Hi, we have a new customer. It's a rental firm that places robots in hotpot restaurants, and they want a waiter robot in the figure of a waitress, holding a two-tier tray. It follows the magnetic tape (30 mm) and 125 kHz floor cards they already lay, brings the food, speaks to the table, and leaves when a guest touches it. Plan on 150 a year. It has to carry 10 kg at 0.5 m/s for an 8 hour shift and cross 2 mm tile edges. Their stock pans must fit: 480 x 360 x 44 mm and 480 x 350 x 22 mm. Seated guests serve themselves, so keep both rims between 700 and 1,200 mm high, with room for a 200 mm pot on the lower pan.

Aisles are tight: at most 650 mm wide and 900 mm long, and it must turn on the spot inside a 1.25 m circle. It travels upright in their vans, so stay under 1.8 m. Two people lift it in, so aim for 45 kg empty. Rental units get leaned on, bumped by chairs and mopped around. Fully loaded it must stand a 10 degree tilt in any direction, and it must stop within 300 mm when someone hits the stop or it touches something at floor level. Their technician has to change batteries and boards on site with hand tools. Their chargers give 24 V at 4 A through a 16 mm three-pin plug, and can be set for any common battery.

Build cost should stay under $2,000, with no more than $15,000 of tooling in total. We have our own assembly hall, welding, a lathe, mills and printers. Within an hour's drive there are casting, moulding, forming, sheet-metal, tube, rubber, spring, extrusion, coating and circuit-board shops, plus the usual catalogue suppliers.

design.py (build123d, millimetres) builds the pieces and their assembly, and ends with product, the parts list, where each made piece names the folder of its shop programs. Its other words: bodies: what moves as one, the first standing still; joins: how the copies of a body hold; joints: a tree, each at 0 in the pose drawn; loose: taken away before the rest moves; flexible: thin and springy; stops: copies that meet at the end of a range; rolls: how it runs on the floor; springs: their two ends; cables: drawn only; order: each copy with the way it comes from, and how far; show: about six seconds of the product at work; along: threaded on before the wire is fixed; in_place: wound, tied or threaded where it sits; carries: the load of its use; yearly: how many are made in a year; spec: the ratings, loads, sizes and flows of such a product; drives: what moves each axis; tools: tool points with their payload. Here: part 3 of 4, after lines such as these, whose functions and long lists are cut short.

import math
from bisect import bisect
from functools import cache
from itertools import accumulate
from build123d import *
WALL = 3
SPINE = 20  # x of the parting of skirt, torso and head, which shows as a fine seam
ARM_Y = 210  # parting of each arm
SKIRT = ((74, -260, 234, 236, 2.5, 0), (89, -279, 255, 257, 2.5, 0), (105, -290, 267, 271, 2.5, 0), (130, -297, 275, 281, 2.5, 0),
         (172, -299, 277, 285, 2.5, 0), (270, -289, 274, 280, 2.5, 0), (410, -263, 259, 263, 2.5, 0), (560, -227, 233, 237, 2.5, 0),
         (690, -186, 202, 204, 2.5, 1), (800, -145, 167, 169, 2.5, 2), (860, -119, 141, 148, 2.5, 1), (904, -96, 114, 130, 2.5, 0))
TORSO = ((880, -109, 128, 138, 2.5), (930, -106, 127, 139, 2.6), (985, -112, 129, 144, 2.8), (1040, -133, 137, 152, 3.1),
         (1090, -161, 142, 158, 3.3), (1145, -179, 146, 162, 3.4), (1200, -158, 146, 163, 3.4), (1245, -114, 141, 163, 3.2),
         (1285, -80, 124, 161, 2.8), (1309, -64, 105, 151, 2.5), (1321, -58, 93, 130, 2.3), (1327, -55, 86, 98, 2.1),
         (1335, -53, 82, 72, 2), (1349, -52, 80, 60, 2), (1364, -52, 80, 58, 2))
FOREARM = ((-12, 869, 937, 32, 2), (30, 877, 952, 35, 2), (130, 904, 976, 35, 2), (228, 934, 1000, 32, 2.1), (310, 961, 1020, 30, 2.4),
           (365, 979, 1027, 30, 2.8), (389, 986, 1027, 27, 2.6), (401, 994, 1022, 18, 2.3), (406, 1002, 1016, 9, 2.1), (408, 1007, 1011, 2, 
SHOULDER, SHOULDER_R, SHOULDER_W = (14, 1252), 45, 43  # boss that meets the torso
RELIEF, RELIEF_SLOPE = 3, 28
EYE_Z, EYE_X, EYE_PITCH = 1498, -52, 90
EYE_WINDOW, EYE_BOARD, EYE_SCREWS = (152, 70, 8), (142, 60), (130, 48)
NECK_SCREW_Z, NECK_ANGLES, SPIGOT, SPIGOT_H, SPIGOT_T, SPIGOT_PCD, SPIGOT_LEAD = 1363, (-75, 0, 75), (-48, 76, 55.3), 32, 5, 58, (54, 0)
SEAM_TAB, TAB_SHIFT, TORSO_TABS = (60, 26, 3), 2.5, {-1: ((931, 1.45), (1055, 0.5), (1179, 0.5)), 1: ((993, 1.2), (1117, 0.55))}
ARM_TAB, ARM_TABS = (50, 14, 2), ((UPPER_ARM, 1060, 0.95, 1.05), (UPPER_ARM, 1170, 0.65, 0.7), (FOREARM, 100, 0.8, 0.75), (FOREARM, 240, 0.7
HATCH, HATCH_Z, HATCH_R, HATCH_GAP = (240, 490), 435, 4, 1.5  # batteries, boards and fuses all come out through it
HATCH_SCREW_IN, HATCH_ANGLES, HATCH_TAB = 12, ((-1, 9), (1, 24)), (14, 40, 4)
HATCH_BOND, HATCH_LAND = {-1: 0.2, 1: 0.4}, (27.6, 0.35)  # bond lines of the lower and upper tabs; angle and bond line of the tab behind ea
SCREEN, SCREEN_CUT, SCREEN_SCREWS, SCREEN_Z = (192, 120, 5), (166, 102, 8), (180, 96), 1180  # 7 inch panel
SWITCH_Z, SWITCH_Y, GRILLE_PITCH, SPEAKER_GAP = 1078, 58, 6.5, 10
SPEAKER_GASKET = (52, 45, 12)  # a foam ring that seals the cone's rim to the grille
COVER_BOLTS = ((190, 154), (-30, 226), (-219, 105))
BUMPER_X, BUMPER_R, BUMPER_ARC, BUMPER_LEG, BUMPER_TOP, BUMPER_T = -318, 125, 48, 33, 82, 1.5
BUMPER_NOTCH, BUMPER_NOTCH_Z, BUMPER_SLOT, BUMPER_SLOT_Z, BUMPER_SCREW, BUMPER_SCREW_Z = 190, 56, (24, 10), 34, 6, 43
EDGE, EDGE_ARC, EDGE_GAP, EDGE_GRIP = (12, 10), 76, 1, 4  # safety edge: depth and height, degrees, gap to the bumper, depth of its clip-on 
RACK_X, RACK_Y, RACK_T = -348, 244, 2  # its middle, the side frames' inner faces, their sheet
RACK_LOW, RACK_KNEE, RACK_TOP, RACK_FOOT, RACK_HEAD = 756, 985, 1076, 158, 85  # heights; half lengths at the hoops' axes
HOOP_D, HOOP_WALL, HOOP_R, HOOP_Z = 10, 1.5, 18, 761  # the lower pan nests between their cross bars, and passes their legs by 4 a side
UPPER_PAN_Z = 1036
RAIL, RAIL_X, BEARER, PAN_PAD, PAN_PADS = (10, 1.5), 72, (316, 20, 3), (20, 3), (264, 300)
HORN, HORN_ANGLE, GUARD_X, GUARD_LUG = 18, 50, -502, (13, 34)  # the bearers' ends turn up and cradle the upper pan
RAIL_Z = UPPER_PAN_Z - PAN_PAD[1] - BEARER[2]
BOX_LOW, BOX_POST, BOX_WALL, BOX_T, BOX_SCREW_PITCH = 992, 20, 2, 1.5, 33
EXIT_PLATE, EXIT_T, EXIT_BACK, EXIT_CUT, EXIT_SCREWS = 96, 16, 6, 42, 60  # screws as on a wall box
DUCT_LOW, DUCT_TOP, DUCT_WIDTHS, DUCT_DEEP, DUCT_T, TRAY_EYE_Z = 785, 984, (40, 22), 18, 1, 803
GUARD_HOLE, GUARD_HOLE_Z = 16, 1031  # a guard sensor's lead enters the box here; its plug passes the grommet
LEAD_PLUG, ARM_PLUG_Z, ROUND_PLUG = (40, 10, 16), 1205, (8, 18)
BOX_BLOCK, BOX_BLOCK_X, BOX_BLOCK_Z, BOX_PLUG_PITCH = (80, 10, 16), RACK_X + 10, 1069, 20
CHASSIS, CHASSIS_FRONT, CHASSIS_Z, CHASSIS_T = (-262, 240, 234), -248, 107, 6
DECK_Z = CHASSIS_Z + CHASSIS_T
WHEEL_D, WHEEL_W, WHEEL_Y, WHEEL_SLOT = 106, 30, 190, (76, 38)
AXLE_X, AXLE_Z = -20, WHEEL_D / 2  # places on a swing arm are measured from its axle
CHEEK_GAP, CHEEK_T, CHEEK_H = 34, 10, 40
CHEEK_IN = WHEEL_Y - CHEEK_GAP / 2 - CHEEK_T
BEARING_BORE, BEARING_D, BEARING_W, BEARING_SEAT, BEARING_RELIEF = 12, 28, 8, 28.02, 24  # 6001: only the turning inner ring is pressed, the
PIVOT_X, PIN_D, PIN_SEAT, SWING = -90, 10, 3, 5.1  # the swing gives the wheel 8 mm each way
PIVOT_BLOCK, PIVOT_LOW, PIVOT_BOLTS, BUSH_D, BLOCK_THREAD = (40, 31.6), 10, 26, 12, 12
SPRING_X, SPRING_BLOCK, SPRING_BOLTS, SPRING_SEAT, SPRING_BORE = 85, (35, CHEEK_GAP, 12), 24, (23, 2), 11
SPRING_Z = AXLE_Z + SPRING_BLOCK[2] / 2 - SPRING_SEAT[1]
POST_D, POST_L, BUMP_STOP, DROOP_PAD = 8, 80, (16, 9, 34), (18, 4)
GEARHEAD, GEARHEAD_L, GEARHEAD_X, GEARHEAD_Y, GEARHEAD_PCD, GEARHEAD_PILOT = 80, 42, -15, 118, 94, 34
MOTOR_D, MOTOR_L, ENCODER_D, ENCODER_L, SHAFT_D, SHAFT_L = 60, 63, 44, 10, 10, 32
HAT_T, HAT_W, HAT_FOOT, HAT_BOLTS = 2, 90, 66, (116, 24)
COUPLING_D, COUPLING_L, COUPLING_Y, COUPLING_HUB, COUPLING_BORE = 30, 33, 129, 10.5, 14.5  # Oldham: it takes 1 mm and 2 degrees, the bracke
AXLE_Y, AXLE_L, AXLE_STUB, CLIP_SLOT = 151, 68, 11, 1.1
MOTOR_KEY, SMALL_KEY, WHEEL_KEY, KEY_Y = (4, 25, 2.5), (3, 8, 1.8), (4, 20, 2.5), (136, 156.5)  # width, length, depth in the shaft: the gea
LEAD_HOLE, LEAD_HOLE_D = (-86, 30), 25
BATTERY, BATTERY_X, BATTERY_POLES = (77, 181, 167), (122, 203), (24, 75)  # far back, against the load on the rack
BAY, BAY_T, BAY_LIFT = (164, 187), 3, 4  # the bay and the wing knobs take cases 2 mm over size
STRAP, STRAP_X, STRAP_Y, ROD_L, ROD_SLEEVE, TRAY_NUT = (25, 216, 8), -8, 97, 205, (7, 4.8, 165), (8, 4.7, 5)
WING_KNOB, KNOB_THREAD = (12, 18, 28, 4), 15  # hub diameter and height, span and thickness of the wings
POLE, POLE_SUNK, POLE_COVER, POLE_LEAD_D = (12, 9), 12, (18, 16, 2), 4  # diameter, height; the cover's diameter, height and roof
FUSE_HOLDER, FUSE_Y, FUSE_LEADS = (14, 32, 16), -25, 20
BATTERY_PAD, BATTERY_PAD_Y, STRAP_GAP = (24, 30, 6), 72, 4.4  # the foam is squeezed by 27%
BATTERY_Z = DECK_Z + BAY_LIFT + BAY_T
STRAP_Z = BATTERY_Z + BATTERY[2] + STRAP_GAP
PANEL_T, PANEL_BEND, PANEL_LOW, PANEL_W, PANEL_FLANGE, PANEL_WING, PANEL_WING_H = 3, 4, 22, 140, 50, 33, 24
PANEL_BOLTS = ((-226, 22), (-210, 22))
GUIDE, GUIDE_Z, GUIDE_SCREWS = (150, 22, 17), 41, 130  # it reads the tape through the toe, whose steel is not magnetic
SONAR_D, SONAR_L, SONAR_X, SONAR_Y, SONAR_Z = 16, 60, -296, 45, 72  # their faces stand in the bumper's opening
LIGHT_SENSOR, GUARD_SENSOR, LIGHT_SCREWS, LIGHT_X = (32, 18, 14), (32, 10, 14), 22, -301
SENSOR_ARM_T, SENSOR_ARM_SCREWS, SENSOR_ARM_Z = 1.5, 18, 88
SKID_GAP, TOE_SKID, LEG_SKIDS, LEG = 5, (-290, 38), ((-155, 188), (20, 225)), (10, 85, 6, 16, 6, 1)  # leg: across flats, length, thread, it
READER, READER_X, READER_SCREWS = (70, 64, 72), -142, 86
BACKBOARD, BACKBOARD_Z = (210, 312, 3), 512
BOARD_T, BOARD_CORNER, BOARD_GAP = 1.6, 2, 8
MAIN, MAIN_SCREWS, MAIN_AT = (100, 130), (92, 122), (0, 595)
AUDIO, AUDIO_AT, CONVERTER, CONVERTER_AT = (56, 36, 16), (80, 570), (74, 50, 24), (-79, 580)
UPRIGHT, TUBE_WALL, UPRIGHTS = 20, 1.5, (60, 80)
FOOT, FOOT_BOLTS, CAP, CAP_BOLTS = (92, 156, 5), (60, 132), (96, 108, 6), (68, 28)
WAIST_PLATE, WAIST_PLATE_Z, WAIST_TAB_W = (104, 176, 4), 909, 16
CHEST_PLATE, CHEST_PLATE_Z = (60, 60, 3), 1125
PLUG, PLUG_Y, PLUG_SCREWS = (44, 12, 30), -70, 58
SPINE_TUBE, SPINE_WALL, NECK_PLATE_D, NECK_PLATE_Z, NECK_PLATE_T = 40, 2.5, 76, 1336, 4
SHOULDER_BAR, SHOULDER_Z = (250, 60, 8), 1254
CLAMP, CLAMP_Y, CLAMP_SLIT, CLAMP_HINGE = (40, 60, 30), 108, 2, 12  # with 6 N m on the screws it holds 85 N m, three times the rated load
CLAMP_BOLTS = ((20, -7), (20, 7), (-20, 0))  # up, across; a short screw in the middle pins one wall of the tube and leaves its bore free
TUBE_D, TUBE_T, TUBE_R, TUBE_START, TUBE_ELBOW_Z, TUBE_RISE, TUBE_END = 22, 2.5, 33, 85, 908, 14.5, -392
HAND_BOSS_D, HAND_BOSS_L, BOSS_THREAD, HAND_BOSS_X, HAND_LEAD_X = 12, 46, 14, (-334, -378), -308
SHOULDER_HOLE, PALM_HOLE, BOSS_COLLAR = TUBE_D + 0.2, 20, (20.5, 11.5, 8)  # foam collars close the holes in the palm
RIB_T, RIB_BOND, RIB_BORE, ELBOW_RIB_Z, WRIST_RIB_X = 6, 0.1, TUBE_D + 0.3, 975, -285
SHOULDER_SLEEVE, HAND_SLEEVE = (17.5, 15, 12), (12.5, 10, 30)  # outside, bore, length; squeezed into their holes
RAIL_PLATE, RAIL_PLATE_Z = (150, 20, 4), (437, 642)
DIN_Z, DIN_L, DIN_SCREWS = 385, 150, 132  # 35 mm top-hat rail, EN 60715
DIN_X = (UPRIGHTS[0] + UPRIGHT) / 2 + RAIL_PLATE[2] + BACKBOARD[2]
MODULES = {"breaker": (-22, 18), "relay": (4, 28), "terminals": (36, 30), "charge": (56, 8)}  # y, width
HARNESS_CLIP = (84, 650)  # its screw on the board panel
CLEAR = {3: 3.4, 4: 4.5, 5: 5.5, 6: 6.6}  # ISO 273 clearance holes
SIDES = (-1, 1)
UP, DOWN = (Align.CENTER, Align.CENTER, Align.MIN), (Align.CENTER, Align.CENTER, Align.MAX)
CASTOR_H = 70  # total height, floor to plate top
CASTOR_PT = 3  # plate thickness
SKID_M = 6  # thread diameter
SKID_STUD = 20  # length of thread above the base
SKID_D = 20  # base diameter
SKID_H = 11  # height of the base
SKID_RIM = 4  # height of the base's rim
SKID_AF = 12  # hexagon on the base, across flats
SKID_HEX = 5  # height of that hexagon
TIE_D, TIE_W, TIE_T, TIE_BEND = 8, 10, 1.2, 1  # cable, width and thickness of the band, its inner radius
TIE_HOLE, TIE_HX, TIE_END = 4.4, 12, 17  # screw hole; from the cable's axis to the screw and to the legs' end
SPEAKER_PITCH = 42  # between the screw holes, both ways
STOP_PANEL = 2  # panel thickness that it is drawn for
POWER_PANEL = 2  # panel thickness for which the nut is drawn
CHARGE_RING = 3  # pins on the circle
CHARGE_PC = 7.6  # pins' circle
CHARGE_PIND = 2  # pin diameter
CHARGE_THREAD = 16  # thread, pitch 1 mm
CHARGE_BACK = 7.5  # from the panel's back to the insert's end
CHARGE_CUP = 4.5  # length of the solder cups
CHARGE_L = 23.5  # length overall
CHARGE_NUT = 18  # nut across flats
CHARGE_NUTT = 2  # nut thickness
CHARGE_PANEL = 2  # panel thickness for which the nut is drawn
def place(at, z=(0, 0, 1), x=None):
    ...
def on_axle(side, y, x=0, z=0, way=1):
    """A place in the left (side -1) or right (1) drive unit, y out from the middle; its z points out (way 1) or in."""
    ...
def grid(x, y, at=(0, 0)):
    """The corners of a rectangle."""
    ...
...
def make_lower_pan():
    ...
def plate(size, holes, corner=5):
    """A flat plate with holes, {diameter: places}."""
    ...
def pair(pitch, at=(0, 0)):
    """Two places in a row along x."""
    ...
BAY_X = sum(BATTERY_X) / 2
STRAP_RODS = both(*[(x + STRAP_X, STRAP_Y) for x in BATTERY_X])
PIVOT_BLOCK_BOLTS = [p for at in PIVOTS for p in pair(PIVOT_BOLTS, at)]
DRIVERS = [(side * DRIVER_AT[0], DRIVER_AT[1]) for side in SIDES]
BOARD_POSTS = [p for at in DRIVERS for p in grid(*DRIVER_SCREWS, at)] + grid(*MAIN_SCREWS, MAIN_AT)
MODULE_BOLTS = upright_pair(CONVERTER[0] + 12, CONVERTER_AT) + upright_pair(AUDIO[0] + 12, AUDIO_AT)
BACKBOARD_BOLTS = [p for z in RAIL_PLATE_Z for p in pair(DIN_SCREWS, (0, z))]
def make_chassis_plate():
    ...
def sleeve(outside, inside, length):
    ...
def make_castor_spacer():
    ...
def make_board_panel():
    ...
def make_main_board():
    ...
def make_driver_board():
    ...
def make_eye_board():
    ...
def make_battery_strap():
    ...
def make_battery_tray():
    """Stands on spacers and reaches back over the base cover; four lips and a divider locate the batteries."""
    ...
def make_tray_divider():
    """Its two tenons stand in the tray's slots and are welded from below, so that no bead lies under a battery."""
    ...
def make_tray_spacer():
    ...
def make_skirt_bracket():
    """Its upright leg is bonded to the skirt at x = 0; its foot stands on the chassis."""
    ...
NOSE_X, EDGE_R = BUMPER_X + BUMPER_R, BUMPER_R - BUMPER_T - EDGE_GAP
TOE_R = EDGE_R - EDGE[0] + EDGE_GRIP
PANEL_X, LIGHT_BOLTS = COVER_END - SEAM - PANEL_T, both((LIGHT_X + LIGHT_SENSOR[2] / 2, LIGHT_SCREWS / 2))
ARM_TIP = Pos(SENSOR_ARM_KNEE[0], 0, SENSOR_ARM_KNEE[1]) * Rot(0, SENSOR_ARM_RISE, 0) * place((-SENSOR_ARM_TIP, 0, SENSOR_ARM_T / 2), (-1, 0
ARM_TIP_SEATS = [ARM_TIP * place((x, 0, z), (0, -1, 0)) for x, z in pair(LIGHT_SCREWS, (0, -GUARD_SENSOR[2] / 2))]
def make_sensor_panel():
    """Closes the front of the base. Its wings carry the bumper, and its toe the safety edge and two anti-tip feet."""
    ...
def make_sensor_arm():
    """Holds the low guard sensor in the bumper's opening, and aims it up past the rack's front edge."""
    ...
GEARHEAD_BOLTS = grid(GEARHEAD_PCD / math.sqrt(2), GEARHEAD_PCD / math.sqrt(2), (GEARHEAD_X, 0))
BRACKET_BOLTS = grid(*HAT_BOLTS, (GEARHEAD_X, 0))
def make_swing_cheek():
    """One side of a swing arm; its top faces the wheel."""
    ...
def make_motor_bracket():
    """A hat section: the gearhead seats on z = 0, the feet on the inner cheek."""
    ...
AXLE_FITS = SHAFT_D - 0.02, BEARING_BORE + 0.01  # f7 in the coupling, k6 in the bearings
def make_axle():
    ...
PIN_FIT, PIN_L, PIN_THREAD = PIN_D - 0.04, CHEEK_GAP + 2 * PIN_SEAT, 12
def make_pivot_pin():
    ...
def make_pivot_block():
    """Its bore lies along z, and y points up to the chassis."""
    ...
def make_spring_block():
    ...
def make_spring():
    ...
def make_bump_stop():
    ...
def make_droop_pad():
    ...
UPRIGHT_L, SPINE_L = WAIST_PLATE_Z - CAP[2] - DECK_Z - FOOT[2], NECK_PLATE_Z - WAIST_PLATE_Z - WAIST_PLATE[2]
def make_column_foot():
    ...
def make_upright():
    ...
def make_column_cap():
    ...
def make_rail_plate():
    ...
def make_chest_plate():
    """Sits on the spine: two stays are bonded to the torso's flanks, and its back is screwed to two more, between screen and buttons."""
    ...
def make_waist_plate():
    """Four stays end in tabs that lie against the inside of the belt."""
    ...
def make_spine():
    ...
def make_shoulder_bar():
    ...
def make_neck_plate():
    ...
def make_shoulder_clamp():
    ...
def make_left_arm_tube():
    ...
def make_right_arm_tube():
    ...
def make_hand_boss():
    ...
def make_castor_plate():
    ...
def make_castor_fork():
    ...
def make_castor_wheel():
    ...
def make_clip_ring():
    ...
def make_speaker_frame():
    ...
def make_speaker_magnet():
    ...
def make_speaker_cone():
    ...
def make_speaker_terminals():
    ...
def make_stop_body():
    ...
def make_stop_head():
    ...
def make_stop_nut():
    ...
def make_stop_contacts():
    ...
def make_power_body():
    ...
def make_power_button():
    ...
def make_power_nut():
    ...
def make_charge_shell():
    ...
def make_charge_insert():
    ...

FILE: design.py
def make_charge_pins():
    with BuildPart() as pins:
        with BuildSketch(Plane.XY.offset(-CHARGE_BACK - CHARGE_CUP)) as ends:
            with PolarLocations(CHARGE_PC / 2, CHARGE_RING, start_angle=90 + 180 / CHARGE_RING):
                Circle(CHARGE_PIND / 2)
        extrude(amount=CHARGE_L - 2)
        chamfer(pins.faces().group_by(Axis.Z)[-1].edges(), 0.2 * CHARGE_PIND)
        with BuildSketch(Plane.XY.offset(-CHARGE_BACK - CHARGE_CUP)):  # hollow ends for the solder
            with PolarLocations(CHARGE_PC / 2, CHARGE_RING, start_angle=90 + 180 / CHARGE_RING):
                Circle(0.32 * CHARGE_PIND)
        extrude(amount=CHARGE_CUP - 0.5, mode=Mode.SUBTRACT)
    return pins.part


def make_charge_nut():
    with BuildPart() as nut:
        with BuildSketch(Plane.XY.offset(CHARGE_PANEL)):
            RegularPolygon(CHARGE_NUT / 2, 6, major_radius=False)
            Circle(CHARGE_THREAD / 2 + 0.04, mode=Mode.SUBTRACT)
        extrude(amount=CHARGE_NUTT)
    return nut.part


# Screw heads by thread: diameter, height, socket across flats
HEADS = {"ISO4762": {3: (5.5, 3, 2.5), 4: (7, 4, 3), 5: (8.5, 5, 4), 6: (10, 6, 5)},
         "ISO7380": {3: (5.7, 1.65, 2), 4: (7.6, 2.2, 2.5), 5: (9.5, 2.75, 3), 6: (10.5, 3.3, 4)}}


@cache
def make_screw(name):
    kind, size = name.split(" M")
    d, length = map(int, size.split("x"))
    head, high, socket = HEADS[kind][d]
    with BuildPart() as screw:
        with BuildSketch(Plane.XZ):
            with BuildLine():
                crown, rim = ((0.7 * socket, high), (head / 2, 0.15 * high)) if kind == "ISO7380" else ((0.45 * head, high), (head / 2, 0.9 * high))
                Polyline(crown, (0, high), (0, -length), (0.4 * d, -length), (d / 2, 0.1 * d - length), (d / 2, 0), (head / 2, 0), rim)
                SagittaArc(crown, rim, 0.12 * math.dist(crown, rim))
            make_face()
        revolve(axis=Axis.Z)
        with BuildSketch(Plane.XY.offset(high)):
            RegularPolygon(socket / 2, 6, major_radius=False)
        extrude(amount=-0.55 * high, mode=Mode.SUBTRACT)
    return screw.part


@cache
def make_tapping_screw(length):
    with BuildPart() as screw:
        Cylinder(2.75, 2.4, align=UP)
        fillet(screw.edges().sort_by(Axis.Z)[-1], 1)
        Cylinder(1.45, length, align=DOWN)
        chamfer(screw.edges().sort_by(Axis.Z)[0], 1.1)
        with Locations((0, 0, 2.4)), PolarLocations(0, 2, angular_range=180):
            Box(3, 0.7, 3, mode=Mode.SUBTRACT)
    return screw.part


def make_set_screw():
    with BuildPart() as screw:
        Cylinder(2, 6, align=DOWN)
        chamfer(screw.edges().sort_by(Axis.Z)[0], 0.45)
        with BuildSketch():
            RegularPolygon(1, 6, major_radius=False)
        extrude(amount=-2, mode=Mode.SUBTRACT)
    return screw.part


def make_nut(flats, height, d):
    with BuildPart() as nut:
        with BuildSketch():
            RegularPolygon(flats / 2, 6, major_radius=False)
            Circle(d / 2, mode=Mode.SUBTRACT)
        extrude(amount=height)
    return nut.part


def make_standoff(flats, length, d, deep, stud=0, pitch=0):
    with BuildPart() as standoff:
        Cylinder(0.59 * flats, length, align=UP)
        chamfer(standoff.edges().filter_by(GeomType.CIRCLE), 0.08 * flats)  # turned ends, which cut the hexagon's corners
        with BuildSketch():
            RegularPolygon(flats / 2, 6, major_radius=False, rotation=30)
        extrude(amount=length, mode=Mode.INTERSECT)
        with Locations((0, 0, length)):
            Hole(d / 2, deep)
        if stud:
            Cylinder(d / 2 - 0.65 * pitch, 1.5 * pitch, align=DOWN)  # undercut
            with Locations((0, 0, -1.5 * pitch)):
                Cylinder(d / 2, stud - 1.5 * pitch, align=DOWN)
            chamfer(standoff.edges().group_by(Axis.Z)[0], 0.6 * pitch)
    return standoff.part


def make_shoulder_screw():
    with BuildPart() as screw:
        Cylinder(POST_D / 2, POST_L, align=UP)
        Cylinder(3, 11, align=DOWN)
        with Locations((0, 0, POST_L)):
            Cylinder(6.5, 5.5, align=UP)
        chamfer([screw.edges().sort_by(Axis.Z)[k] for k in (0, -1)], 0.6)
        with BuildSketch(Plane.XY.offset(POST_L + 5.5)):
            RegularPolygon(2, 6, major_radius=False)
        extrude(amount=-3.3, mode=Mode.SUBTRACT)
    return screw.part


def make_key(size):
    with BuildPart() as key:
        with BuildSketch():
            SlotOverall(size[1], size[0])
        extrude(amount=size[0])
    return key.part


def make_bush():
    with BuildPart() as bush:
        Cylinder(9, 1, align=UP)
        Cylinder(BUSH_D / 2, 9, align=DOWN)
        chamfer(bush.edges().sort_by(Axis.Z)[0], 0.5)
        Hole(PIN_D / 2 + 0.02)
    return bush.part


def make_pan_pad():
    with BuildPart() as pad:
        Cone(0.42 * PAN_PAD[0], PAN_PAD[0] / 2, PAN_PAD[1], align=DOWN)
    return pad.part


def make_battery_pad():
    with BuildPart() as pad:
        Box(*BATTERY_PAD, align=UP)
    return pad.part


def make_harness_clip():
    loop, bend = TIE_D / 2 + TIE_T / 2, TIE_BEND + TIE_T / 2
    centre, leg = loop + TIE_T / 2, 1.5 * TIE_T + 0.2
    fall = math.degrees(math.asin((centre - leg - bend) / (loop + bend)))
    heel = (loop + bend) * math.cos(math.radians(fall))
    with BuildPart() as band:
        with BuildLine(Plane.XZ) as path:
            Line((TIE_END, TIE_T / 2), (0, TIE_T / 2))
            CenterArc((0, centre), loop, -90, -270 - fall)
            CenterArc((heel, leg + bend), bend, 180 - fall, 90 + fall)
            Line((heel, leg), (TIE_END, leg))
        with BuildSketch(Plane(origin=(TIE_END, 0, TIE_T / 2), x_dir=(0, 1, 0), z_dir=(-1, 0, 0))):
            Rectangle(TIE_W, TIE_T)
        sweep(path=path.line)
        with Locations((TIE_HX, 0)):
            Hole(TIE_HOLE / 2)
        fillet(band.edges().filter_by(Axis.Z).group_by(Axis.X)[-1], 0.4 * TIE_W)
    return band.part


def make_lock_nut(flats, height, d):
    with BuildPart() as nut:
        add(make_nut(flats, 0.8 * d, d))
        add(sleeve(flats - 0.6, d, height))
    return nut.part


def make_wing_knob():
    hub, high, span, thick = WING_KNOB
    with BuildPart() as knob:
        Cylinder(hub / 2, high, align=UP)
        with BuildSketch(Plane.XZ), Locations((0, 2 * high / 3)):
            RectangleRounded(span, 2 * high / 3, thick)
        extrude(amount=thick / 2, both=True)
        Hole(2.5, KNOB_THREAD)
    return knob.part


def make_pole_cover():
    """A rubber cap over pole, ring lug and bolt; the lead leaves through its roof."""
    d, high, roof = POLE_COVER
    with BuildPart() as cover:
        Cylinder(d / 2, high, align=UP)
        fillet(cover.edges().sort_by(Axis.Z)[-1], roof)
        Cylinder(POLE[0] / 2 - 0.15, high - roof, align=UP, mode=Mode.SUBTRACT)
        Hole(POLE_LEAD_D / 2 + 0.1)
    return cover.part


def make_fuse_holder():
    return plate(FUSE_HOLDER, {}, 3)


def make_minus_plug():
    return plate(FUSE_HOLDER, {}, 3)


def make_safety_edge():
    """A rubber profile with a chain of closed contacts inside; its foot clips over the rim of the toe."""
    with BuildPart() as edge:
        with BuildSketch(Plane.XZ.rotated((0, 0, 180 - EDGE_ARC / 2))) as profile:
            with Locations((EDGE_R, 0)):
                Rectangle(*EDGE, align=(Align.MAX, Align.CENTER))
            fillet(profile.vertices().group_by(Axis.X)[-1], 0.4 * EDGE[1])
            with Locations((TOE_R + 0.1, 0)):
                Rectangle(2 * EDGE_GRIP, PANEL_T - 0.3, align=(Align.MAX, Align.CENTER), mode=Mode.SUBTRACT)
        revolve(axis=Axis.Z, revolution_arc=EDGE_ARC)
    return edge.part


def make_skid_stud():
    with BuildPart() as stud:
        with Locations((0, 0, 3 - SKID_H)):  # moulded into the base
            Cylinder(SKID_M / 2, SKID_STUD + SKID_H - 3, align=UP)
        chamfer(stud.edges().sort_by(Axis.Z)[-1], 0.6)
    return stud.part


def make_skid_base():
    with BuildPart() as base:
        with Locations((0, 0, -SKID_H)):
            Cylinder(SKID_D / 2, SKID_RIM, align=UP)
            fillet(base.edges().sort_by(Axis.Z)[-1], 0.4 * SKID_RIM)
            chamfer(base.edges().sort_by(Axis.Z)[0], 0.6)
            with Locations((0, 0, SKID_RIM)):
                Cone(0.36 * SKID_D, 0.58 * SKID_AF, 2, align=UP)
        with BuildSketch():
            RegularPolygon(SKID_AF / 2, 6, major_radius=False)
        extrude(amount=-SKID_HEX)
        with Locations((0, 0, 3 - SKID_H)):
            Cylinder(SKID_M / 2, SKID_H, align=UP, mode=Mode.SUBTRACT)
    return base.part


def make_rod():
    with BuildPart() as rod:
        Cylinder(2.5, ROD_L, align=DOWN)
        chamfer(rod.edges().filter_by(GeomType.CIRCLE), 0.6)
    return rod.part


def make_speaker_gasket():
    return sleeve(*SPEAKER_GASKET)


def make_grommet(hole, bore, panel):
    with BuildPart() as grommet:
        Cylinder(hole / 2, panel, align=UP)
        with Locations((0, 0, -1), (0, 0, panel + 1)):
            Cylinder(hole / 2 + 2, 2)
        Hole(bore / 2)
    return grommet.part


COUPLING_SCREWS = COUPLING_HUB / 2, COUPLING_L - COUPLING_HUB / 2


def make_coupling():
    """Two keyed hubs and the acetal disc that slides between them, as one piece"""
    with BuildPart() as coupling:
        add(sleeve(COUPLING_D - 1, COUPLING_BORE, COUPLING_L))
        for z, (wide, _, deep) in zip(COUPLING_SCREWS, (MOTOR_KEY, SMALL_KEY)):
            with BuildSketch(Plane.XY.offset(z)):
                Circle(COUPLING_D / 2)
                Circle(SHAFT_D / 2, mode=Mode.SUBTRACT)
                Rectangle(SHAFT_D / 2 - deep + wide + 0.2, wide, align=(Align.MIN, Align.CENTER), mode=Mode.SUBTRACT)
            extrude(amount=COUPLING_HUB / 2, both=True)
        with Locations(*[place((0, COUPLING_D / 2, z), (0, 1, 0), (1, 0, 0)) for z in COUPLING_SCREWS]):
            Hole(2, COUPLING_D / 2)
    return coupling.part


def make_gearmotor():
    """Gearhead, motor and encoder cap, about the output shaft; the flange face is z = 0."""
    with BuildPart() as motor:
        with BuildSketch(), Locations((GEARHEAD_X, 0)):
            RectangleRounded(GEARHEAD, GEARHEAD, 6)
        extrude(amount=-GEARHEAD_L)
        Cylinder(GEARHEAD_PILOT / 2, HAT_T, align=UP)
        for d, length in ((MOTOR_D, MOTOR_L), (ENCODER_D, MOTOR_L + ENCODER_L)):
            with Locations((GEARHEAD_X, 0)):
                Cylinder(d / 2, GEARHEAD_L + length, align=DOWN)
            fillet(motor.edges().sort_by(Axis.Z)[0], 3)
        Hole(SHAFT_D / 2 + 0.03, 20)
        with Locations((0, 0, -18)):
            Cylinder(SHAFT_D, 4.1, mode=Mode.SUBTRACT)
        with Locations(*GEARHEAD_BOLTS):
            Hole(2.5, 12)
    return motor.part


def make_gearmotor_shaft():
    wide, long, deep = MOTOR_KEY
    with BuildPart() as shaft:
        with Locations((0, 0, SHAFT_L)):
            Cylinder(SHAFT_D / 2, SHAFT_L + 18, align=DOWN)
        with Locations((0, 0, -18)):
            Cylinder(SHAFT_D - 0.5, 4)  # hub of the output gear
        chamfer(shaft.edges().sort_by(Axis.Z)[-1], 0.5)
        with BuildSketch(Plane.YZ.offset(SHAFT_D / 2 - deep)), Locations((0, KEY_Y[0] - GEARHEAD_Y)):
            SlotOverall(long, wide, rotation=90)
        extrude(amount=wide, mode=Mode.SUBTRACT)
    return shaft.part


def make_wheel():
    with BuildPart() as wheel:
        Cylinder(WHEEL_D / 2, WHEEL_W)
        fillet(wheel.edges().filter_by(GeomType.CIRCLE), 4)
        with Locations((0, 0, -WHEEL_W / 2), (0, 0, WHEEL_W / 2)):
            Cylinder(WHEEL_D / 2 - 14, WHEEL_W - 8, mode=Mode.SUBTRACT)
        Cylinder(14, WHEEL_W)
        Cylinder(8.3, CHEEK_GAP)
        with PolarLocations(26, 6):
            Hole(7)
        Hole(BEARING_BORE / 2 + 0.01)
        Box(BEARING_BORE / 2 + 1.8, WHEEL_KEY[0], CHEEK_GAP, align=(Align.MIN, Align.CENTER, Align.CENTER), mode=Mode.SUBTRACT)
    return wheel.part


def make_battery():
    with BuildPart() as battery:
        with BuildSketch():
            RectangleRounded(*BATTERY[:2], 4)
        extrude(amount=BATTERY[2])
        with Locations(*[(*p, BATTERY[2] - POLE_SUNK) for p in both(BATTERY_POLES)]):
            with Locations((3, 0)):
                Box(26, 32, POLE_SUNK, align=UP, mode=Mode.SUBTRACT)
            Cylinder(POLE[0] / 2, POLE[1], align=UP)
    return battery.part


def make_eared_case(size, pitch, hole):
    """A potted module with a screw ear at each end."""
    with BuildPart() as case:
        Box(*size, align=UP)
        fillet(case.edges().filter_by(Axis.Z), 3)
        chamfer(case.edges().group_by(Axis.Z)[-1], 1)
        add(plate((pitch + 11, 14, 3), {hole: pair(pitch)}))
    return case.part


def make_guide_sensor():
    with BuildPart() as sensor:
        add(plate(GUIDE, {}, 2))
        with Locations(*[(x, 0, GUIDE[2]) for x, _ in pair(GUIDE_SCREWS)]):
            CounterBoreHole(CLEAR[4] / 2, 4, 4)
    return sensor.part


def make_sonar():
    with BuildPart() as sonar:
        Cylinder(SONAR_D / 2, SONAR_L, align=DOWN)
        Hole(SONAR_D / 2 - 1, 1)
    return sonar.part


def make_light_sensor(size=LIGHT_SENSOR):
    """Its lenses look along z; two tapped holes lie in its -y side."""
    with BuildPart() as sensor:
        Box(*size, align=DOWN)
        with Locations(*pair(9)):
            Hole(2.5, 1)
        with Locations(Plane.XZ.offset(size[1] / 2)), Locations(*pair(LIGHT_SCREWS, (0, -size[2] / 2))):
            Hole(1.5, 7)
    return sensor.part


def make_lead_plug():
    return plate(LEAD_PLUG, {}, 1)


def make_box_connector():
    """A block with four plugs in its underside, as one piece"""
    with BuildPart() as connector:
        Box(BOX_BLOCK[0], BOX_BLOCK[2], BOX_BLOCK[1])
        with Locations((0, 0, -BOX_BLOCK[1] / 2)), GridLocations(BOX_PLUG_PITCH, 0, 4, 1):
            Cylinder(ROUND_PLUG[0] / 2, ROUND_PLUG[1], align=DOWN)
    return connector.part

def make_din_rail():
    with BuildPart() as rail:
        with BuildSketch(Plane.YZ):
            half = [(13.5, 0), (13.5, 6.5), (17.5, 6.5), (17.5, 7.5), (12.5, 7.5), (12.5, 1)]
            Polygon(*half, *[(-y, z) for y, z in half[::-1]], align=None)
        extrude(amount=DIN_L / 2, both=True)
        with Locations(*pair(DIN_SCREWS)):
            Hole(CLEAR[4] / 2)
    return rail.part


def make_rail_module(width, nose, lever=False):
    """A fuse holder, breaker, relay or terminal block; its foot grips the rail's flanges."""
    with BuildPart() as module:
        with BuildSketch(Plane.YZ):
            with Locations((0, 27)):
                RectangleRounded(78, 46, 2)
            with Locations((0, 50)):
                RectangleRounded(45, 2 * nose, 2)
            with Locations((0, 7)):
                Rectangle(35, 1, mode=Mode.SUBTRACT)
            Rectangle(33.8, 14, mode=Mode.SUBTRACT)
        extrude(amount=width / 2, both=True)
        with Locations((0, 0, 50)), GridLocations(9, 62, max(round(width / 9) - 1, 1), 2):
            Hole(3, 5)
        if lever:
            with Locations((0, 6, 50 + nose)):
                Box(width - 6, 6, 18, rotation=(-30, 0, 0))
    return module.part


def make_waist_connector():
    with BuildPart() as plug:
        Box(*PLUG)
        add(plate((PLUG_SCREWS + 9, PLUG[1] + 6, 2), {CLEAR[3]: pair(PLUG_SCREWS)}, 3))
    return plug.part


def make_screen():
    with BuildPart() as screen:
        add(plate(SCREEN, {CLEAR[3]: grid(*SCREEN_SCREWS)}, 6))
        with BuildSketch():
            RectangleRounded(SCREEN_CUT[0] - 1, SCREEN_CUT[1] - 1, SCREEN_CUT[2])
        extrude(amount=-22)
        with Locations((0, 0, SCREEN[2])):
            Box(154, 87, 3, mode=Mode.SUBTRACT)
    return screen.part


def make_exit_plate():
    with BuildPart() as button:
        add(plate((EXIT_PLATE, EXIT_PLATE, EXIT_T), {}, 2))
        chamfer(button.edges().group_by(Axis.Z)[-1], 0.8)
        with BuildSketch():
            RectangleRounded(EXIT_CUT - 1, EXIT_CUT - 1, 2)
        extrude(amount=-EXIT_BACK)
        with Locations(*pair(EXIT_SCREWS)):
            Hole(1.5, 5)
    return button.part


# ---------------------------------------------------------------- assembly
SCREWS = {"Castor screw": "ISO4762 M5x45", "Gearhead screw": "ISO4762 M5x10", "Bracket screw": "ISO4762 M5x10", "Cheek screw": "ISO7380 M5x20",
          "Pin screw": "ISO7380 M5x16", "Pivot screw": "ISO4762 M5x70", "Foot screw": "ISO4762 M6x12", "Locating screw": "ISO4762 M6x12",
          "Cover screw": "ISO7380 M4x10", "Panel screw": "ISO4762 M5x10", "Guide screw": "ISO4762 M4x25", "Reader screw": "ISO4762 M4x10",
          "Bumper screw": "ISO7380 M4x12", "Column screw": "ISO4762 M4x8", "Board screw": "ISO4762 M3x6", "Module screw": "ISO4762 M3x6",
          "Rail screw": "ISO7380 M4x6", "Skirt screw": "ISO4762 M4x10", "Hatch screw": "ISO7380 M4x8", "Cap screw": "ISO4762 M6x10",
          "Connector screw": "ISO4762 M3x6", "Clamp screw": "ISO4762 M6x50", "Waist screw": "ISO7380 M4x8", "Screen screw": "ISO7380 M3x12",
          "Speaker screw": "ISO7380 M3x5", "Grille screw": "ISO7380 M3x8", "Spigot screw": "ISO4762 M4x10", "Hand screw": "ISO7380 M6x12",
          "Box screw": "ISO7380 M3x6", "Exit screw": "ISO7380 M3x6", "Clip screw": "ISO7380 M4x8", "Chest screw": "ISO7380 M4x8",
          "Sensor screw": "ISO7380 M3x6", "Guard screw": "ISO7380 M3x8"}
BOARDS = Plane.YZ.offset(DIN_X)
DIN = BOARDS * Pos(0, DIN_Z)
FRAME_Y = RACK_Y + RACK_T
BOXES = [place((RACK_X, side * (FRAME_Y + BOX_POST), RACK_TOP), (0, side, 0), (-side, 0, 0)) for side in SIDES]
SET_SCREWS = [on_axle(side, COUPLING_Y + z) * place((0, d / 2 + 6, 0), (0, 1, 0)) for side in SIDES for z, d in zip(COUPLING_SCREWS, (SHAFT_D, AXLE_FITS[0]))]
SPEAKER_SEAT = BACK * Pos(0, SWITCH_Z, -WALL - SPEAKER_GAP - 0.8)
CHARGE_FLANGE_SEAT = CHARGE_SEAT * Pos(0, 0, -WALL - 0.25)
UPWARD, DOWNWARD, AHEAD, BEHIND, LEFT, RIGHT = (0, 0, 1), (0, 0, -1), (-1, 0, 0), (1, 0, 0), (0, -1, 0), (0, 1, 0)
CLIP_SEAT = place((DIN_X, *HARNESS_CLIP), BEHIND, LEFT)
OFFERED = (-0.6, 0, 0.8)  # the way a pan is lifted out


def at_height(spots, z, way=UPWARD):
    return [place((x, y, z), way, (1, 0, 0)) for x, y in spots]


def copies(piece, places):
    return [at * piece for at in places]


if __name__ == "__main__":
    screw = {name: make_screw(size) for name, size in SCREWS.items()}
    hoop_lean = math.degrees(math.atan2(RACK_FOOT - RACK_HEAD, RACK_KNEE - RACK_LOW - RACK_T / 2))
    ways = [(side, way) for side in SIDES for way in SIDES]
    on_key = lambda d, key: place((d / 2 - key[2], 0, 0), BEHIND, UPWARD)
    arm_tabs = [Rot(0, -90 * (rows is FOREARM), 0) * tab_seat(rows, z, a, WALL + bond, ARM_TAB[0], None) for rows, z, *bonds in ARM_TABS for a, bond in zip((0, 180), bonds)]
    torso_tabs = [Pos(half * TAB_SHIFT, 0) * tab_seat(TORSO, z, s * 90, WALL - RELIEF + bond, SEAM_TAB[0]) for half in SIDES for z, bond in TORSO_TABS[half] for s in SIDES]
    rib_halves = lambda plane: [Pos(0, s * ARM_Y) * plane.location * (Location((0, 0, RIB_T), (180, 0, 0)) if s * w < 0 else Location()) for s, w in ways]
    assembly = Compound(children=[
        Location((0, 0, CHASSIS_Z)) * make_chassis_plate(),  # Chassis plate-1
        *copies(make_grommet(LEAD_HOLE_D, 20, CHASSIS_T), at_height(both(LEAD_HOLE), CHASSIS_Z)),  # Grommet
        *copies(make_castor_spacer(), at_height(CASTOR_BOLTS, CASTOR_H)),  # Castor spacer
        *copies(make_castor_plate(), at_height(CASTORS, CASTOR_H)),  # Castor plate
        *copies(make_castor_fork(), [Location((*p, CASTOR_H), 180) for p in CASTORS]),  # Castor fork
        *copies(make_castor_wheel(), [Location((*p, CASTOR_H), 180) for p in CASTORS]),  # Castor wheel
        *copies(screw["Castor screw"], at_height(CASTOR_BOLTS, CASTOR_H - CASTOR_PT, DOWNWARD)),  # Castor screw
        *copies(make_gearmotor(), [on_axle(s, GEARHEAD_Y) for s in SIDES]),  # Gearmotor
        *copies(make_gearmotor_shaft(), [on_axle(s, GEARHEAD_Y) for s in SIDES]),  # Gearmotor shaft
        *copies(make_motor_bracket(), [on_axle(s, GEARHEAD_Y) for s in SIDES]),  # Motor bracket
        *copies(screw["Gearhead screw"], [on_axle(s, GEARHEAD_Y + HAT_T, *p) for s in SIDES for p in GEARHEAD_BOLTS]),  # Gearhead screw
        *copies(screw["Bracket screw"], [on_axle(s, CHEEK_IN - HAT_T, *p, -1) for s in SIDES for p in BRACKET_BOLTS]),  # Bracket screw
        *copies(make_coupling(), [on_axle(s, COUPLING_Y) for s in SIDES]),  # Coupling
        *copies(make_set_screw(), SET_SCREWS),  # Set screw
        *copies(make_key(MOTOR_KEY), [on_axle(s, KEY_Y[0]) * on_key(SHAFT_D, MOTOR_KEY) for s in SIDES]),  # Motor key
        *copies(make_key(SMALL_KEY), [on_axle(s, KEY_Y[1]) * on_key(SHAFT_D, SMALL_KEY) for s in SIDES]),  # Coupling key
        *copies(make_axle(), [on_axle(s, AXLE_Y) for s in SIDES]),  # Axle
        *copies(make_key(WHEEL_KEY), [on_axle(s, WHEEL_Y) * on_key(BEARING_BORE, WHEEL_KEY) for s in SIDES]),  # Wheel key
        *copies(make_wheel(), [on_axle(s, WHEEL_Y) for s in SIDES]),  # Drive wheel
        *copies(sleeve(17.1, BEARING_BORE, BEARING_W), [on_axle(s, WHEEL_Y + w * CHEEK_GAP / 2, way=w) for s, w in ways]),  # Bearing inner ring
        *copies(sleeve(BEARING_D, 17.3, BEARING_W), [on_axle(s, WHEEL_Y + w * CHEEK_GAP / 2, way=w) for s, w in ways]),  # Bearing outer ring
        *copies(make_clip_ring(), [on_axle(s, WHEEL_Y + w * (CHEEK_GAP / 2 + BEARING_W + 0.04), way=w) for s, w in ways]),  # Circlip
        *copies(make_swing_cheek(), [on_axle(s, WHEEL_Y + w * (CHEEK_GAP / 2 + CHEEK_T), way=-w) for s, w in ways]),  # Swing cheek
        *copies(make_pivot_pin(), [on_axle(s, WHEEL_Y - PIN_L / 2, PIVOT_X) for s in SIDES]),  # Pivot pin
        *copies(screw["Pin screw"], [on_axle(s, WHEEL_Y + w * (CHEEK_GAP / 2 + CHEEK_T), PIVOT_X, way=w) for s, w in ways]),  # Pin screw
        *copies(make_pivot_block(), [place((*p, AXLE_Z), LEFT, BEHIND) for p in PIVOTS]),  # Pivot block
        *copies(make_bush(), [on_axle(s, WHEEL_Y + w * PIVOT_BLOCK[1] / 2, PIVOT_X, way=w) for s, w in ways]),  # Pivot bush
        *copies(screw["Pivot screw"], at_height(PIVOT_BLOCK_BOLTS, AXLE_Z - PIVOT_LOW, DOWNWARD)),  # Pivot screw
        *copies(make_spring_block(), at_height(SPRINGS, AXLE_Z)),  # Spring block
        *copies(screw["Cheek screw"], [on_axle(s, WHEEL_Y + w * (CHEEK_GAP / 2 + CHEEK_T), *p, w) for s, w in ways for p in pair(SPRING_BOLTS, (SPRING_X, 0))]),  # Cheek screw
        *copies(make_spring(), at_height(SPRINGS, SPRING_Z)),  # Spring
        *copies(make_bump_stop(), at_height(SPRINGS, CHASSIS_Z, DOWNWARD)),  # Bump stop
        *copies(make_droop_pad(), at_height(SPRINGS, CHASSIS_Z - POST_L)),  # Droop pad
        *copies(make_shoulder_screw(), at_height(SPRINGS, CHASSIS_Z, DOWNWARD)),  # Shoulder screw
        Location() * make_sensor_panel(),  # Sensor panel-1
        *copies(sleeve(10, 5.3, 1), at_height(both(*PANEL_BOLTS), CHASSIS_Z - PANEL_T, DOWNWARD)),  # Panel washer
        *copies(screw["Panel screw"], at_height(both(*PANEL_BOLTS), CHASSIS_Z - PANEL_T - 1, DOWNWARD)),  # Panel screw
        place((PANEL_X, 0, GUIDE_Z), AHEAD, RIGHT) * make_guide_sensor(),  # Guide sensor-1
        *copies(screw["Guide screw"], [place((PANEL_X - GUIDE[2] + 4, *p), AHEAD) for p in pair(GUIDE_SCREWS, (0, GUIDE_Z))]),  # Guide screw
        *copies(make_lock_nut(7, 5, 4), [place((PANEL_X + PANEL_T, *p), BEHIND) for p in pair(GUIDE_SCREWS, (0, GUIDE_Z))]),  # Guide nut
        *copies(make_sonar(), [place((SONAR_X, s * SONAR_Y, SONAR_Z), AHEAD) for s in SIDES]),  # Ultrasonic sensor
        *copies(make_nut(22, 4, SONAR_D), [place((PANEL_X + PANEL_T * (w > 0), s * SONAR_Y, SONAR_Z), (w, 0, 0), UPWARD) for w, s in ways]),  # Sensor nut
        Location((READER_X, 0, CHASSIS_Z), (180, 0, 0)) * make_eared_case(READER, READER_SCREWS, CLEAR[4]),  # Card reader-1
        *copies(screw["Reader screw"], at_height(pair(READER_SCREWS, (READER_X, 0)), CHASSIS_Z - 3, DOWNWARD)),  # Reader screw
        Location() * make_base_cover(),  # Base cover-1
        *copies(screw["Cover screw"], at_height(both(*COVER_BOLTS), DECK_Z + WALL)),  # Cover screw
        Location() * make_bumper(),  # Bumper-1
        *copies(screw["Bumper screw"], BUMPER_END),  # Bumper screw
        *copies(make_lock_nut(7, 5, 4), [at * place((0, 0, -BUMPER_T - PANEL_T), DOWNWARD) for at in BUMPER_END]),  # Bumper nut
        Location() * make_sensor_arm(),  # Sensor arm-1
        place((LIGHT_X, 0, BUMPER_SLOT_Z), AHEAD, LEFT) * make_light_sensor(),  # Infrared sensor-1
        *copies(screw["Sensor screw"], ARM_TIP_SEATS),  # Sensor screw
        *copies(screw["Sensor screw"], [place((PANEL_X - SENSOR_ARM_T, *p), AHEAD) for p in pair(SENSOR_ARM_SCREWS, (0, SENSOR_ARM_Z))]),  # Sensor screw
        Location((NOSE_X, 0, PANEL_LOW + PANEL_T / 2)) * make_safety_edge(),  # Safety edge-1
        *copies(make_standoff(*LEG), at_height(LEGS, CHASSIS_Z, DOWNWARD)),  # Anti-tip leg
        *copies(make_skid_base(), at_height(SKIDS, SKID_GAP + SKID_H)),  # Anti-tip foot
        *copies(make_skid_stud(), at_height(SKIDS, SKID_GAP + SKID_H)),  # Anti-tip stud
        *copies(make_nut(10, 3, SKID_M), at_height(SKIDS, PANEL_LOW, DOWNWARD)),  # Anti-tip nut
        *copies(make_rod(), at_height(STRAP_RODS, CHASSIS_Z + ROD_L)),  # Battery rod
        *copies(make_tray_spacer(), at_height(STRAP_RODS, DECK_Z)),  # Tray spacer
        Location((BAY_X, 0, DECK_Z + BAY_LIFT)) * make_battery_tray(),  # Battery tray-1
        Plane.YZ * Pos(0, BATTERY_Z, BAY_X - BAY_T / 2) * make_tray_divider(),  # Tray divider-1
        *copies(make_nut(*TRAY_NUT), at_height(STRAP_RODS, BATTERY_Z)),  # Tray nut
        *copies(make_battery(), at_height([(x, 0) for x in BATTERY_X], BATTERY_Z)),  # Battery
        *copies(make_battery_strap(), at_height([(x + STRAP_X, 0) for x in BATTERY_X], STRAP_Z)),  # Battery strap
        *copies(make_battery_pad(), at_height(both(*[(x + STRAP_X, BATTERY_PAD_Y) for x in BATTERY_X]), BATTERY_Z + BATTERY[2])),  # Battery pad
        *copies(sleeve(*ROD_SLEEVE), at_height(STRAP_RODS, BATTERY_Z + TRAY_NUT[1])),  # Rod sleeve
        *copies(make_wing_knob(), at_height(STRAP_RODS, STRAP_Z + STRAP[2])),  # Wing knob
        *copies(make_pole_cover(), at_height(both(*[(x + BATTERY_POLES[0], BATTERY_POLES[1]) for x in BATTERY_X]), BATTERY_Z + BATTERY[2] - POLE_SUNK)),  # Pole cover
        *copies(make_fuse_holder(), at_height([(x + BATTERY_POLES[0], FUSE_Y) for x in BATTERY_X], BATTERY_Z + BATTERY[2])),  # Fuse holder
        Location((BATTERY_X[1] + BATTERY_POLES[0], -FUSE_Y, BATTERY_Z + BATTERY[2])) * make_minus_plug(),  # Minus plug-1
        BOARDS * Pos(0, BACKBOARD_Z, -BACKBOARD[2]) * make_board_panel(),  # Board panel-1
        *copies(screw["Column screw"], [BOARDS * Pos(*p) for p in BACKBOARD_BOLTS]),  # Column screw
        *copies(make_standoff(5.5, BOARD_GAP, 3, 6, 6, 0.5), [BOARDS * Pos(*p) for p in BOARD_POSTS]),  # Board standoff
        *copies(make_driver_board(), [BOARDS * Pos(*p, BOARD_GAP) for p in DRIVERS]),  # Driver board
        BOARDS * Pos(*MAIN_AT, BOARD_GAP) * make_main_board(),  # Main board-1
        *copies(screw["Board screw"], [BOARDS * Pos(*p, BOARD_GAP + BOARD_T) for p in BOARD_POSTS]),  # Board screw
        BOARDS * Location(CONVERTER_AT, 90) * make_eared_case(CONVERTER, CONVERTER[0] + 12, CLEAR[3]),  # Converter-1
        BOARDS * Location(AUDIO_AT, 90) * make_eared_case(AUDIO, AUDIO[0] + 12, CLEAR[3]),  # Audio module-1
        *copies(screw["Module screw"], [BOARDS * Pos(*p, 3) for p in MODULE_BOLTS]),  # Module screw
        Location((0, 0, DECK_Z)) * make_column_foot(),  # Column foot-1
        *copies(screw["Foot screw"], at_height(grid(*FOOT_BOLTS), DECK_Z + FOOT[2])),  # Foot screw
        *copies(make_upright(), at_height(grid(*UPRIGHTS), DECK_Z + FOOT[2])),  # Upright
        Location((0, 0, WAIST_PLATE_Z - CAP[2])) * make_column_cap(),  # Column cap-1
        *copies(make_rail_plate(), [BOARDS * Pos(0, z, -BACKBOARD[2] - RAIL_PLATE[2]) for z in RAIL_PLATE_Z]),  # Rail plate
        DIN * make_din_rail(),  # Mounting rail-1
        *copies(screw["Rail screw"], [DIN * Pos(*p, 1) for p in pair(DIN_SCREWS)]),  # Rail screw
        DIN * Pos(MODULES["breaker"][0], 0) * make_rail_module(MODULES["breaker"][1], 20, True),  # Breaker-1
        DIN * Pos(MODULES["relay"][0], 0) * make_rail_module(MODULES["relay"][1], 30),  # Relay-1
        DIN * Pos(MODULES["terminals"][0], 0) * make_rail_module(MODULES["terminals"][1], 4),  # Terminal block-1
        DIN * Pos(MODULES["charge"][0], 0) * make_rail_module(MODULES["charge"][1], 10),  # Charge fuse-1
        CLIP_SEAT * Pos(-TIE_HX, 0) * make_harness_clip(),  # Harness clip-1
        CLIP_SEAT * Pos(0, 0, 2 * TIE_T + 0.2) * sleeve(9, 4.3, 0.8),  # Clip washer-1
        CLIP_SEAT * Pos(0, 0, 2 * TIE_T + 1) * screw["Clip screw"],  # Clip screw-1
        Location() * make_skirt_front(),  # Skirt front-1
        Location() * make_skirt_back(),  # Skirt back-1
        *copies(make_skirt_strip(), [Location((SPINE, 0, 0), 90 - 90 * s) for s in SIDES]),  # Skirt strip
        *copies(make_skirt_bracket(), SKIRT_BRACKETS),  # Skirt bracket
        *copies(screw["Skirt screw"], at_height(SKIRT_BOLTS, CHASSIS_Z, DOWNWARD)),  # Skirt screw
        Location() * make_hatch(),  # Hatch-1
        *copies(make_hatch_tab(), [at * Location((0, 0, -WALL - HATCH_BOND[way] - HATCH_TAB[2]), 90 - 90 * way) for at, way in HATCH_SEATS]),  # Hatch tab
        *copies(screw["Hatch screw"], [at.offset(0.1) for at, way in HATCH_SEATS]),  # Hatch screw
        CHARGE_FLANGE_SEAT * make_charge_shell(),  # Charging socket-1
        CHARGE_FLANGE_SEAT * make_charge_insert(),  # Charging insert-1
        CHARGE_FLANGE_SEAT * make_charge_pins(),  # Charging pins-1
        CHARGE_SEAT * Pos(0, 0, 0.1 - CHARGE_PANEL) * make_charge_nut(),  # Charging nut-1
        Location((0, 0, WAIST_PLATE_Z)) * make_waist_plate(),  # Waist plate-1
        *copies(screw["Cap screw"], at_height(grid(*CAP_BOLTS), WAIST_PLATE_Z + WAIST_PLATE[2])),  # Cap screw
        Location((0, PLUG_Y, WAIST_PLATE_Z + WAIST_PLATE[2])) * make_waist_connector(),  # Waist connector-1
        *copies(screw["Connector screw"], at_height(pair(PLUG_SCREWS, (0, PLUG_Y)), WAIST_PLATE_Z + WAIST_PLATE[2] + 2)),  # Connector screw
        Location((0, 0, NECK_PLATE_Z - SPINE_L)) * make_spine(),  # Spine-1
        Location((0, 0, CHEST_PLATE_Z)) * make_chest_plate(),  # Chest plate-1
        *copies(make_lead_plug(), [place((0, s * SPINE_TUBE / 2, ARM_PLUG_Z), (0, s, 0), UPWARD) for s in SIDES]),  # Lead plug
        Plane.YZ * Pos(0, SHOULDER_Z, -SPINE_TUBE / 2 - SHOULDER_BAR[2]) * make_shoulder_bar(),  # Shoulder bar-1
        Location((0, 0, NECK_PLATE_Z)) * make_neck_plate(),  # Neck plate-1
        *copies(make_shoulder_clamp(), [place((0, s * CLAMP_Y, SHOULDER_Z), (0, s, 0), (-s, 0, 0)) for s in SIDES]),  # Shoulder clamp
        *copies(screw["Clamp screw"], [place((CLAMP[0] / 2, s * CLAMP_Y + across, SHOULDER_Z + up), BEHIND) for s in SIDES for up, across in CLAMP_BOLTS]),  # Clamp screw
        *copies(screw["Locating screw"], [place((CLAMP[0] / 2, s * CLAMP_Y, SHOULDER_Z), BEHIND) for s in SIDES]),  # Locating screw
        Location() * make_left_arm_tube(),  # Left arm tube-1
        *copies(sleeve(*SHOULDER_SLEEVE), [place((0, s * (TUBE_START - 3), SHOULDER_Z), (0, s, 0)) for s in SIDES]),  # Shoulder sleeve
        Location() * make_right_arm_tube(),  # Right arm tube-1
        *copies(make_hand_boss(), [place((x, s * RACK_Y, hand_z(x)), (0, s, 0)) for s in SIDES for x in HAND_BOSS_X]),  # Hand boss
        Location((0, -ARM_Y, 0)) * make_left_arm_outer(),  # Left arm outer-1
        Location((0, -ARM_Y, 0)) * make_left_arm_inner(),  # Left arm inner-1
        Location((0, ARM_Y, 0)) * make_right_arm_outer(),  # Right arm outer-1
        Location((0, ARM_Y, 0)) * make_right_arm_inner(),  # Right arm inner-1
        *copies(make_arm_tab(), [Pos(0, s * ARM_Y) * at for s in SIDES for at in arm_tabs]),  # Arm tab
        *copies(make_elbow_rib(), rib_halves(ELBOW_RIB)),  # Elbow rib
        *copies(make_wrist_rib(), rib_halves(WRIST_RIB)),  # Wrist rib
        *copies(make_shoulder_collar(), [place((0, s * (ARM_Y - SHOULDER_W + WALL), SHOULDER_Z), (0, s, 0)) for s in SIDES]),  # Shoulder collar
        *copies(sleeve(*BOSS_COLLAR), [place((x, s * (RACK_Y - BOSS_COLLAR[2] / 2), hand_z(x)), (0, -s, 0)) for s in SIDES for x in HAND_BOSS_X]),  # Boss collar
        Location() * make_torso_front(),  # Torso front-1
        Location() * make_torso_back(),  # Torso back-1
        *copies(make_seam_tab(), torso_tabs),  # Seam tab
        *copies(make_seam_tab(), [tab_seat(SKIRT, HATCH_Z, s * HATCH_LAND[0], WALL + HATCH_LAND[1], SEAM_TAB[0]) for s in SIDES]),  # Seam tab
        *copies(screw["Chest screw"], [BACK * Pos(*p) for p in CHEST_SCREWS]),  # Chest screw
        *copies(screw["Waist screw"], WAIST_SEATS[:3]),  # Waist screw
        BACK * Pos(0, SCREEN_Z) * make_screen(),  # Touch screen-1
        *copies(screw["Screen screw"], [BACK * Pos(*p, SCREEN[2]) for p in grid(*SCREEN_SCREWS, (0, SCREEN_Z))]),  # Screen screw
        *copies(make_lock_nut(5.5, 4, 3), [BACK * place((*p, -WALL), DOWNWARD) for p in grid(*SCREEN_SCREWS, (0, SCREEN_Z))]),  # Screen nut
        BACK * Pos(SWITCH_Y, SWITCH_Z) * make_stop_body(),  # Stop button-1
        BACK * Pos(SWITCH_Y, SWITCH_Z) * make_stop_head(),  # Stop head-1
        BACK * Pos(SWITCH_Y, SWITCH_Z, STOP_PANEL - WALL) * make_stop_nut(),  # Stop nut-1
        BACK * Pos(SWITCH_Y, SWITCH_Z) * make_stop_contacts(),  # Stop contacts-1
        BACK * Pos(-SWITCH_Y, SWITCH_Z) * make_power_body(),  # Power switch-1
        BACK * Pos(-SWITCH_Y, SWITCH_Z) * make_power_button(),  # Power button-1
        BACK * Pos(-SWITCH_Y, SWITCH_Z, POWER_PANEL - WALL) * make_power_nut(),  # Power nut-1
        SPEAKER_SEAT * make_speaker_frame(),  # Speaker frame-1
        SPEAKER_SEAT * make_speaker_magnet(),  # Speaker magnet-1
        SPEAKER_SEAT * make_speaker_cone(),  # Speaker cone-1
        SPEAKER_SEAT * make_speaker_terminals(),  # Speaker terminals-1
        SPEAKER_SEAT * Pos(0, 0, 1.2) * make_speaker_gasket(),  # Speaker gasket-1
        *copies(make_standoff(5.5, SPEAKER_GAP, 3, SPEAKER_GAP), [SPEAKER_SEAT * Pos(*p, 0.8) for p in grid(SPEAKER_PITCH, SPEAKER_PITCH)]),  # Speaker standoff
        *copies(screw["Speaker screw"], [SPEAKER_SEAT * at for at in at_height(grid(SPEAKER_PITCH, SPEAKER_PITCH), 0, DOWNWARD)]),  # Speaker screw
        *copies(screw["Grille screw"], [BACK * Pos(*p) for p in grid(SPEAKER_PITCH, SPEAKER_PITCH, (0, SWITCH_Z))]),  # Grille screw
        Location() * make_neck_spigot(),  # Neck spigot-1
        *copies(screw["Spigot screw"], [Pos(0, 0, NECK_PLATE_Z + NECK_PLATE_T + SPIGOT_T) * at for at in PolarLocations(SPIGOT_PCD / 2, 4)]),  # Spigot screw
        Location() * make_head_front(),  # Head front-1
        Location() * make_head_back(),  # Head back-1
        Location((SPINE, 0, 0)) * make_head_strip(),  # Head strip-1
        *copies(make_tapping_screw(13), NECK_SEATS),  # Neck screw
        *copies(make_tapping_screw(13), COLLAR_SEATS),  # Collar screw
        Location() * make_visor_frame(),  # Visor frame-1
        Location() * make_left_temple(),  # Left temple-1
        Location() * make_right_temple(),  # Right temple-1
        *copies(make_tapping_screw(9.5), VISOR_SEATS),  # Visor screw
        Location() * make_visor(),  # Visor-1
        place((EYE_X + BOARD_T, 0, EYE_Z), AHEAD, LEFT) * make_eye_board(),  # Eye board-1
        *copies(make_tapping_screw(9.5), [Plane.YZ * Pos(*p, EYE_X + BOARD_T) for p in grid(*EYE_SCREWS, (0, EYE_Z))]),  # Eye screw

        Location() * make_scarf(),  # Scarf-1
        *copies(make_side_frame(), [Location((RACK_X, s * RACK_Y, 0), 90 + 90 * s) for s in SIDES]),  # Side frame
        *copies(make_rack_hoop(), [Location((RACK_X + s * rack_edge(HOOP_Z), 0, HOOP_Z), (0, -90 - s * hoop_lean, 0)) for s in SIDES]),  # Rack hoop
        *copies(make_rack_rail(), [place((RACK_X + s * RAIL_X, -RACK_Y, RAIL_Z - RAIL[0] / 2), RIGHT, BEHIND) for s in SIDES]),  # Rack rail
        *copies(make_pan_bearer(), at_height(both((RACK_X, PAN_PADS[1] / 2)), RAIL_Z)),  # Pan bearer
        *copies(make_pan_pad(), at_height(grid(*PAN_PADS, (RACK_X, 0)), RAIL_Z + BEARER[2], DOWNWARD)),  # Pan pad
        *copies(screw["Hand screw"], [place((x, s * (RACK_Y + RACK_T), hand_z(x)), (0, s, 0)) for s in SIDES for x in HAND_BOSS_X]),  # Hand screw
        *copies(sleeve(*HAND_SLEEVE), [place((HAND_LEAD_X, s * (FRAME_Y + 2), hand_z(HAND_LEAD_X)), (0, -s, 0)) for s in SIDES]),  # Hand sleeve
        *copies(make_box_post(), [Location((*p, BOX_LOW), 90 + 90 * s) for s in SIDES for p in pair(2 * RACK_HEAD - BOX_POST, (RACK_X, s * (FRAME_Y + BOX_POST / 2)))]),  # Box post
        *copies(make_box_lid(), at_height(both((RACK_X, RACK_Y + (RACK_T + BOX_POST + BOX_T) / 2)), RACK_TOP)),  # Box lid
        *copies(make_box_face(), BOXES),  # Box face
        *copies(screw["Box screw"], [box * Pos(0, (BOX_LOW - RACK_TOP) / 2, BOX_T) * at for box in BOXES for at in GridLocations(2 * RACK_HEAD - BOX_POST, BOX_SCREW_PITCH, 2, 3).locations]),  # Box screw
        *copies(make_exit_plate(), [box * Pos(0, -EXIT_PLATE / 2, BOX_T) for box in BOXES]),  # Exit button
        *copies(screw["Exit screw"], [box * at for box in BOXES for at in at_height(pair(EXIT_SCREWS, (0, -EXIT_PLATE / 2)), 0, DOWNWARD)]),  # Exit screw
        *copies(make_sensor_duct(), [place((RACK_X, s * FRAME_Y, 0), (0, s, 0), (-s, 0, 0)) for s in SIDES]),  # Sensor duct
        *copies(make_light_sensor(), [place((RACK_X, s * FRAME_Y, TRAY_EYE_Z), (0, -s, 0), UPWARD) for s in SIDES]),  # Infrared sensor
        *copies(make_box_connector(), at_height(both((BOX_BLOCK_X, FRAME_Y + BOX_BLOCK[2] / 2)), BOX_BLOCK_Z)),  # Box connector
        *copies(make_light_sensor(GUARD_SENSOR), [place((GUARD_X, s * PAN_PADS[1] / 2, RAIL_Z - GUARD_SENSOR[1] / 2), AHEAD, RIGHT) for s in SIDES] + [ARM_TIP * Pos(0, SENSOR_ARM_T + GUARD_SENSOR[1] / 2)]),  # Guard sensor
        *copies(screw["Guard screw"], at_height([(GUARD_X + GUARD_SENSOR[2] / 2, (s * PAN_PADS[1] + w * LIGHT_SCREWS) / 2) for s, w in ways], RAIL_Z + BEARER[2])),  # Guard screw
        *copies(screw["Guard screw"], at_height(LIGHT_BOLTS, PANEL_LOW, DOWNWARD)),  # Guard screw
        *copies(make_grommet(GUARD_HOLE, 12, RACK_T), [place((RACK_X, s * RACK_Y, GUARD_HOLE_Z), (0, s, 0)) for s in SIDES]),  # Guard grommet
        Location((RACK_X, 0, UPPER_PAN_Z)) * make_upper_pan(),  # Upper pan-1
        Location((RACK_X, 0, RACK_LOW + RACK_T)) * make_lower_pan(),  # Lower pan-1
    ])


# ---------------------------------------------------------------- product
def named(piece, *numbers):
    return [f"{piece}-{n}" for n in numbers]


def every(piece, count, first=1):
    return named(piece, *range(first, first + count))


def put(names, way=None, travel=40):
    step = {"put": [names] if isinstance(names, str) else names}
    return step | {"from": tuple(way), "travel": travel} if way else step


def made(material, finish, *names):
    return {name: {"folder": name.lower().replace(" ", "_"), "material": material, "finish": finish} for name in names}


def bought(title, material, finish, grams, *threads):
    return {"bought": title, "material": material, "finish": finish, "grams": grams} | ({"threads": threads} if threads else {})


def thread(d, pitch, start, end, at=(0, 0), male=False):
    return {"male": male, "d": d, "pitch": pitch, "from": [*at, start], "to": [*at, end]}


def sensor_threads(size):
    return [thread(3, 0.5, 0, 0) | {"from": [x, -size[1] / 2, z], "to": [x, 7 - size[1] / 2, z]} for x, z in pair(LIGHT_SCREWS, (0, -size[2] / 2))]


def lead(d, colour, *corners, first="frame"):
    """A cable round these corners, with bends of four diameters' radius; its first end may ride on another body."""
    points = [Vector(p) for p in corners]
    runs = [(b - a).normalized() for a, b in zip(points, points[1:])]
    way = [[first, points[0], runs[0]]]
    for corner, before, after in zip(points[1:], runs, runs[1:]):
        back = max(4 * d * math.tan(math.radians(before.get_angle(after)) / 2), 2)
        way += [["frame", corner - before * back, before], ["frame", corner + after * back, after]]
    return {"d": d, "finish": f"{colour} rubber", "through": way + [["frame", points[-1], runs[-1]]]}
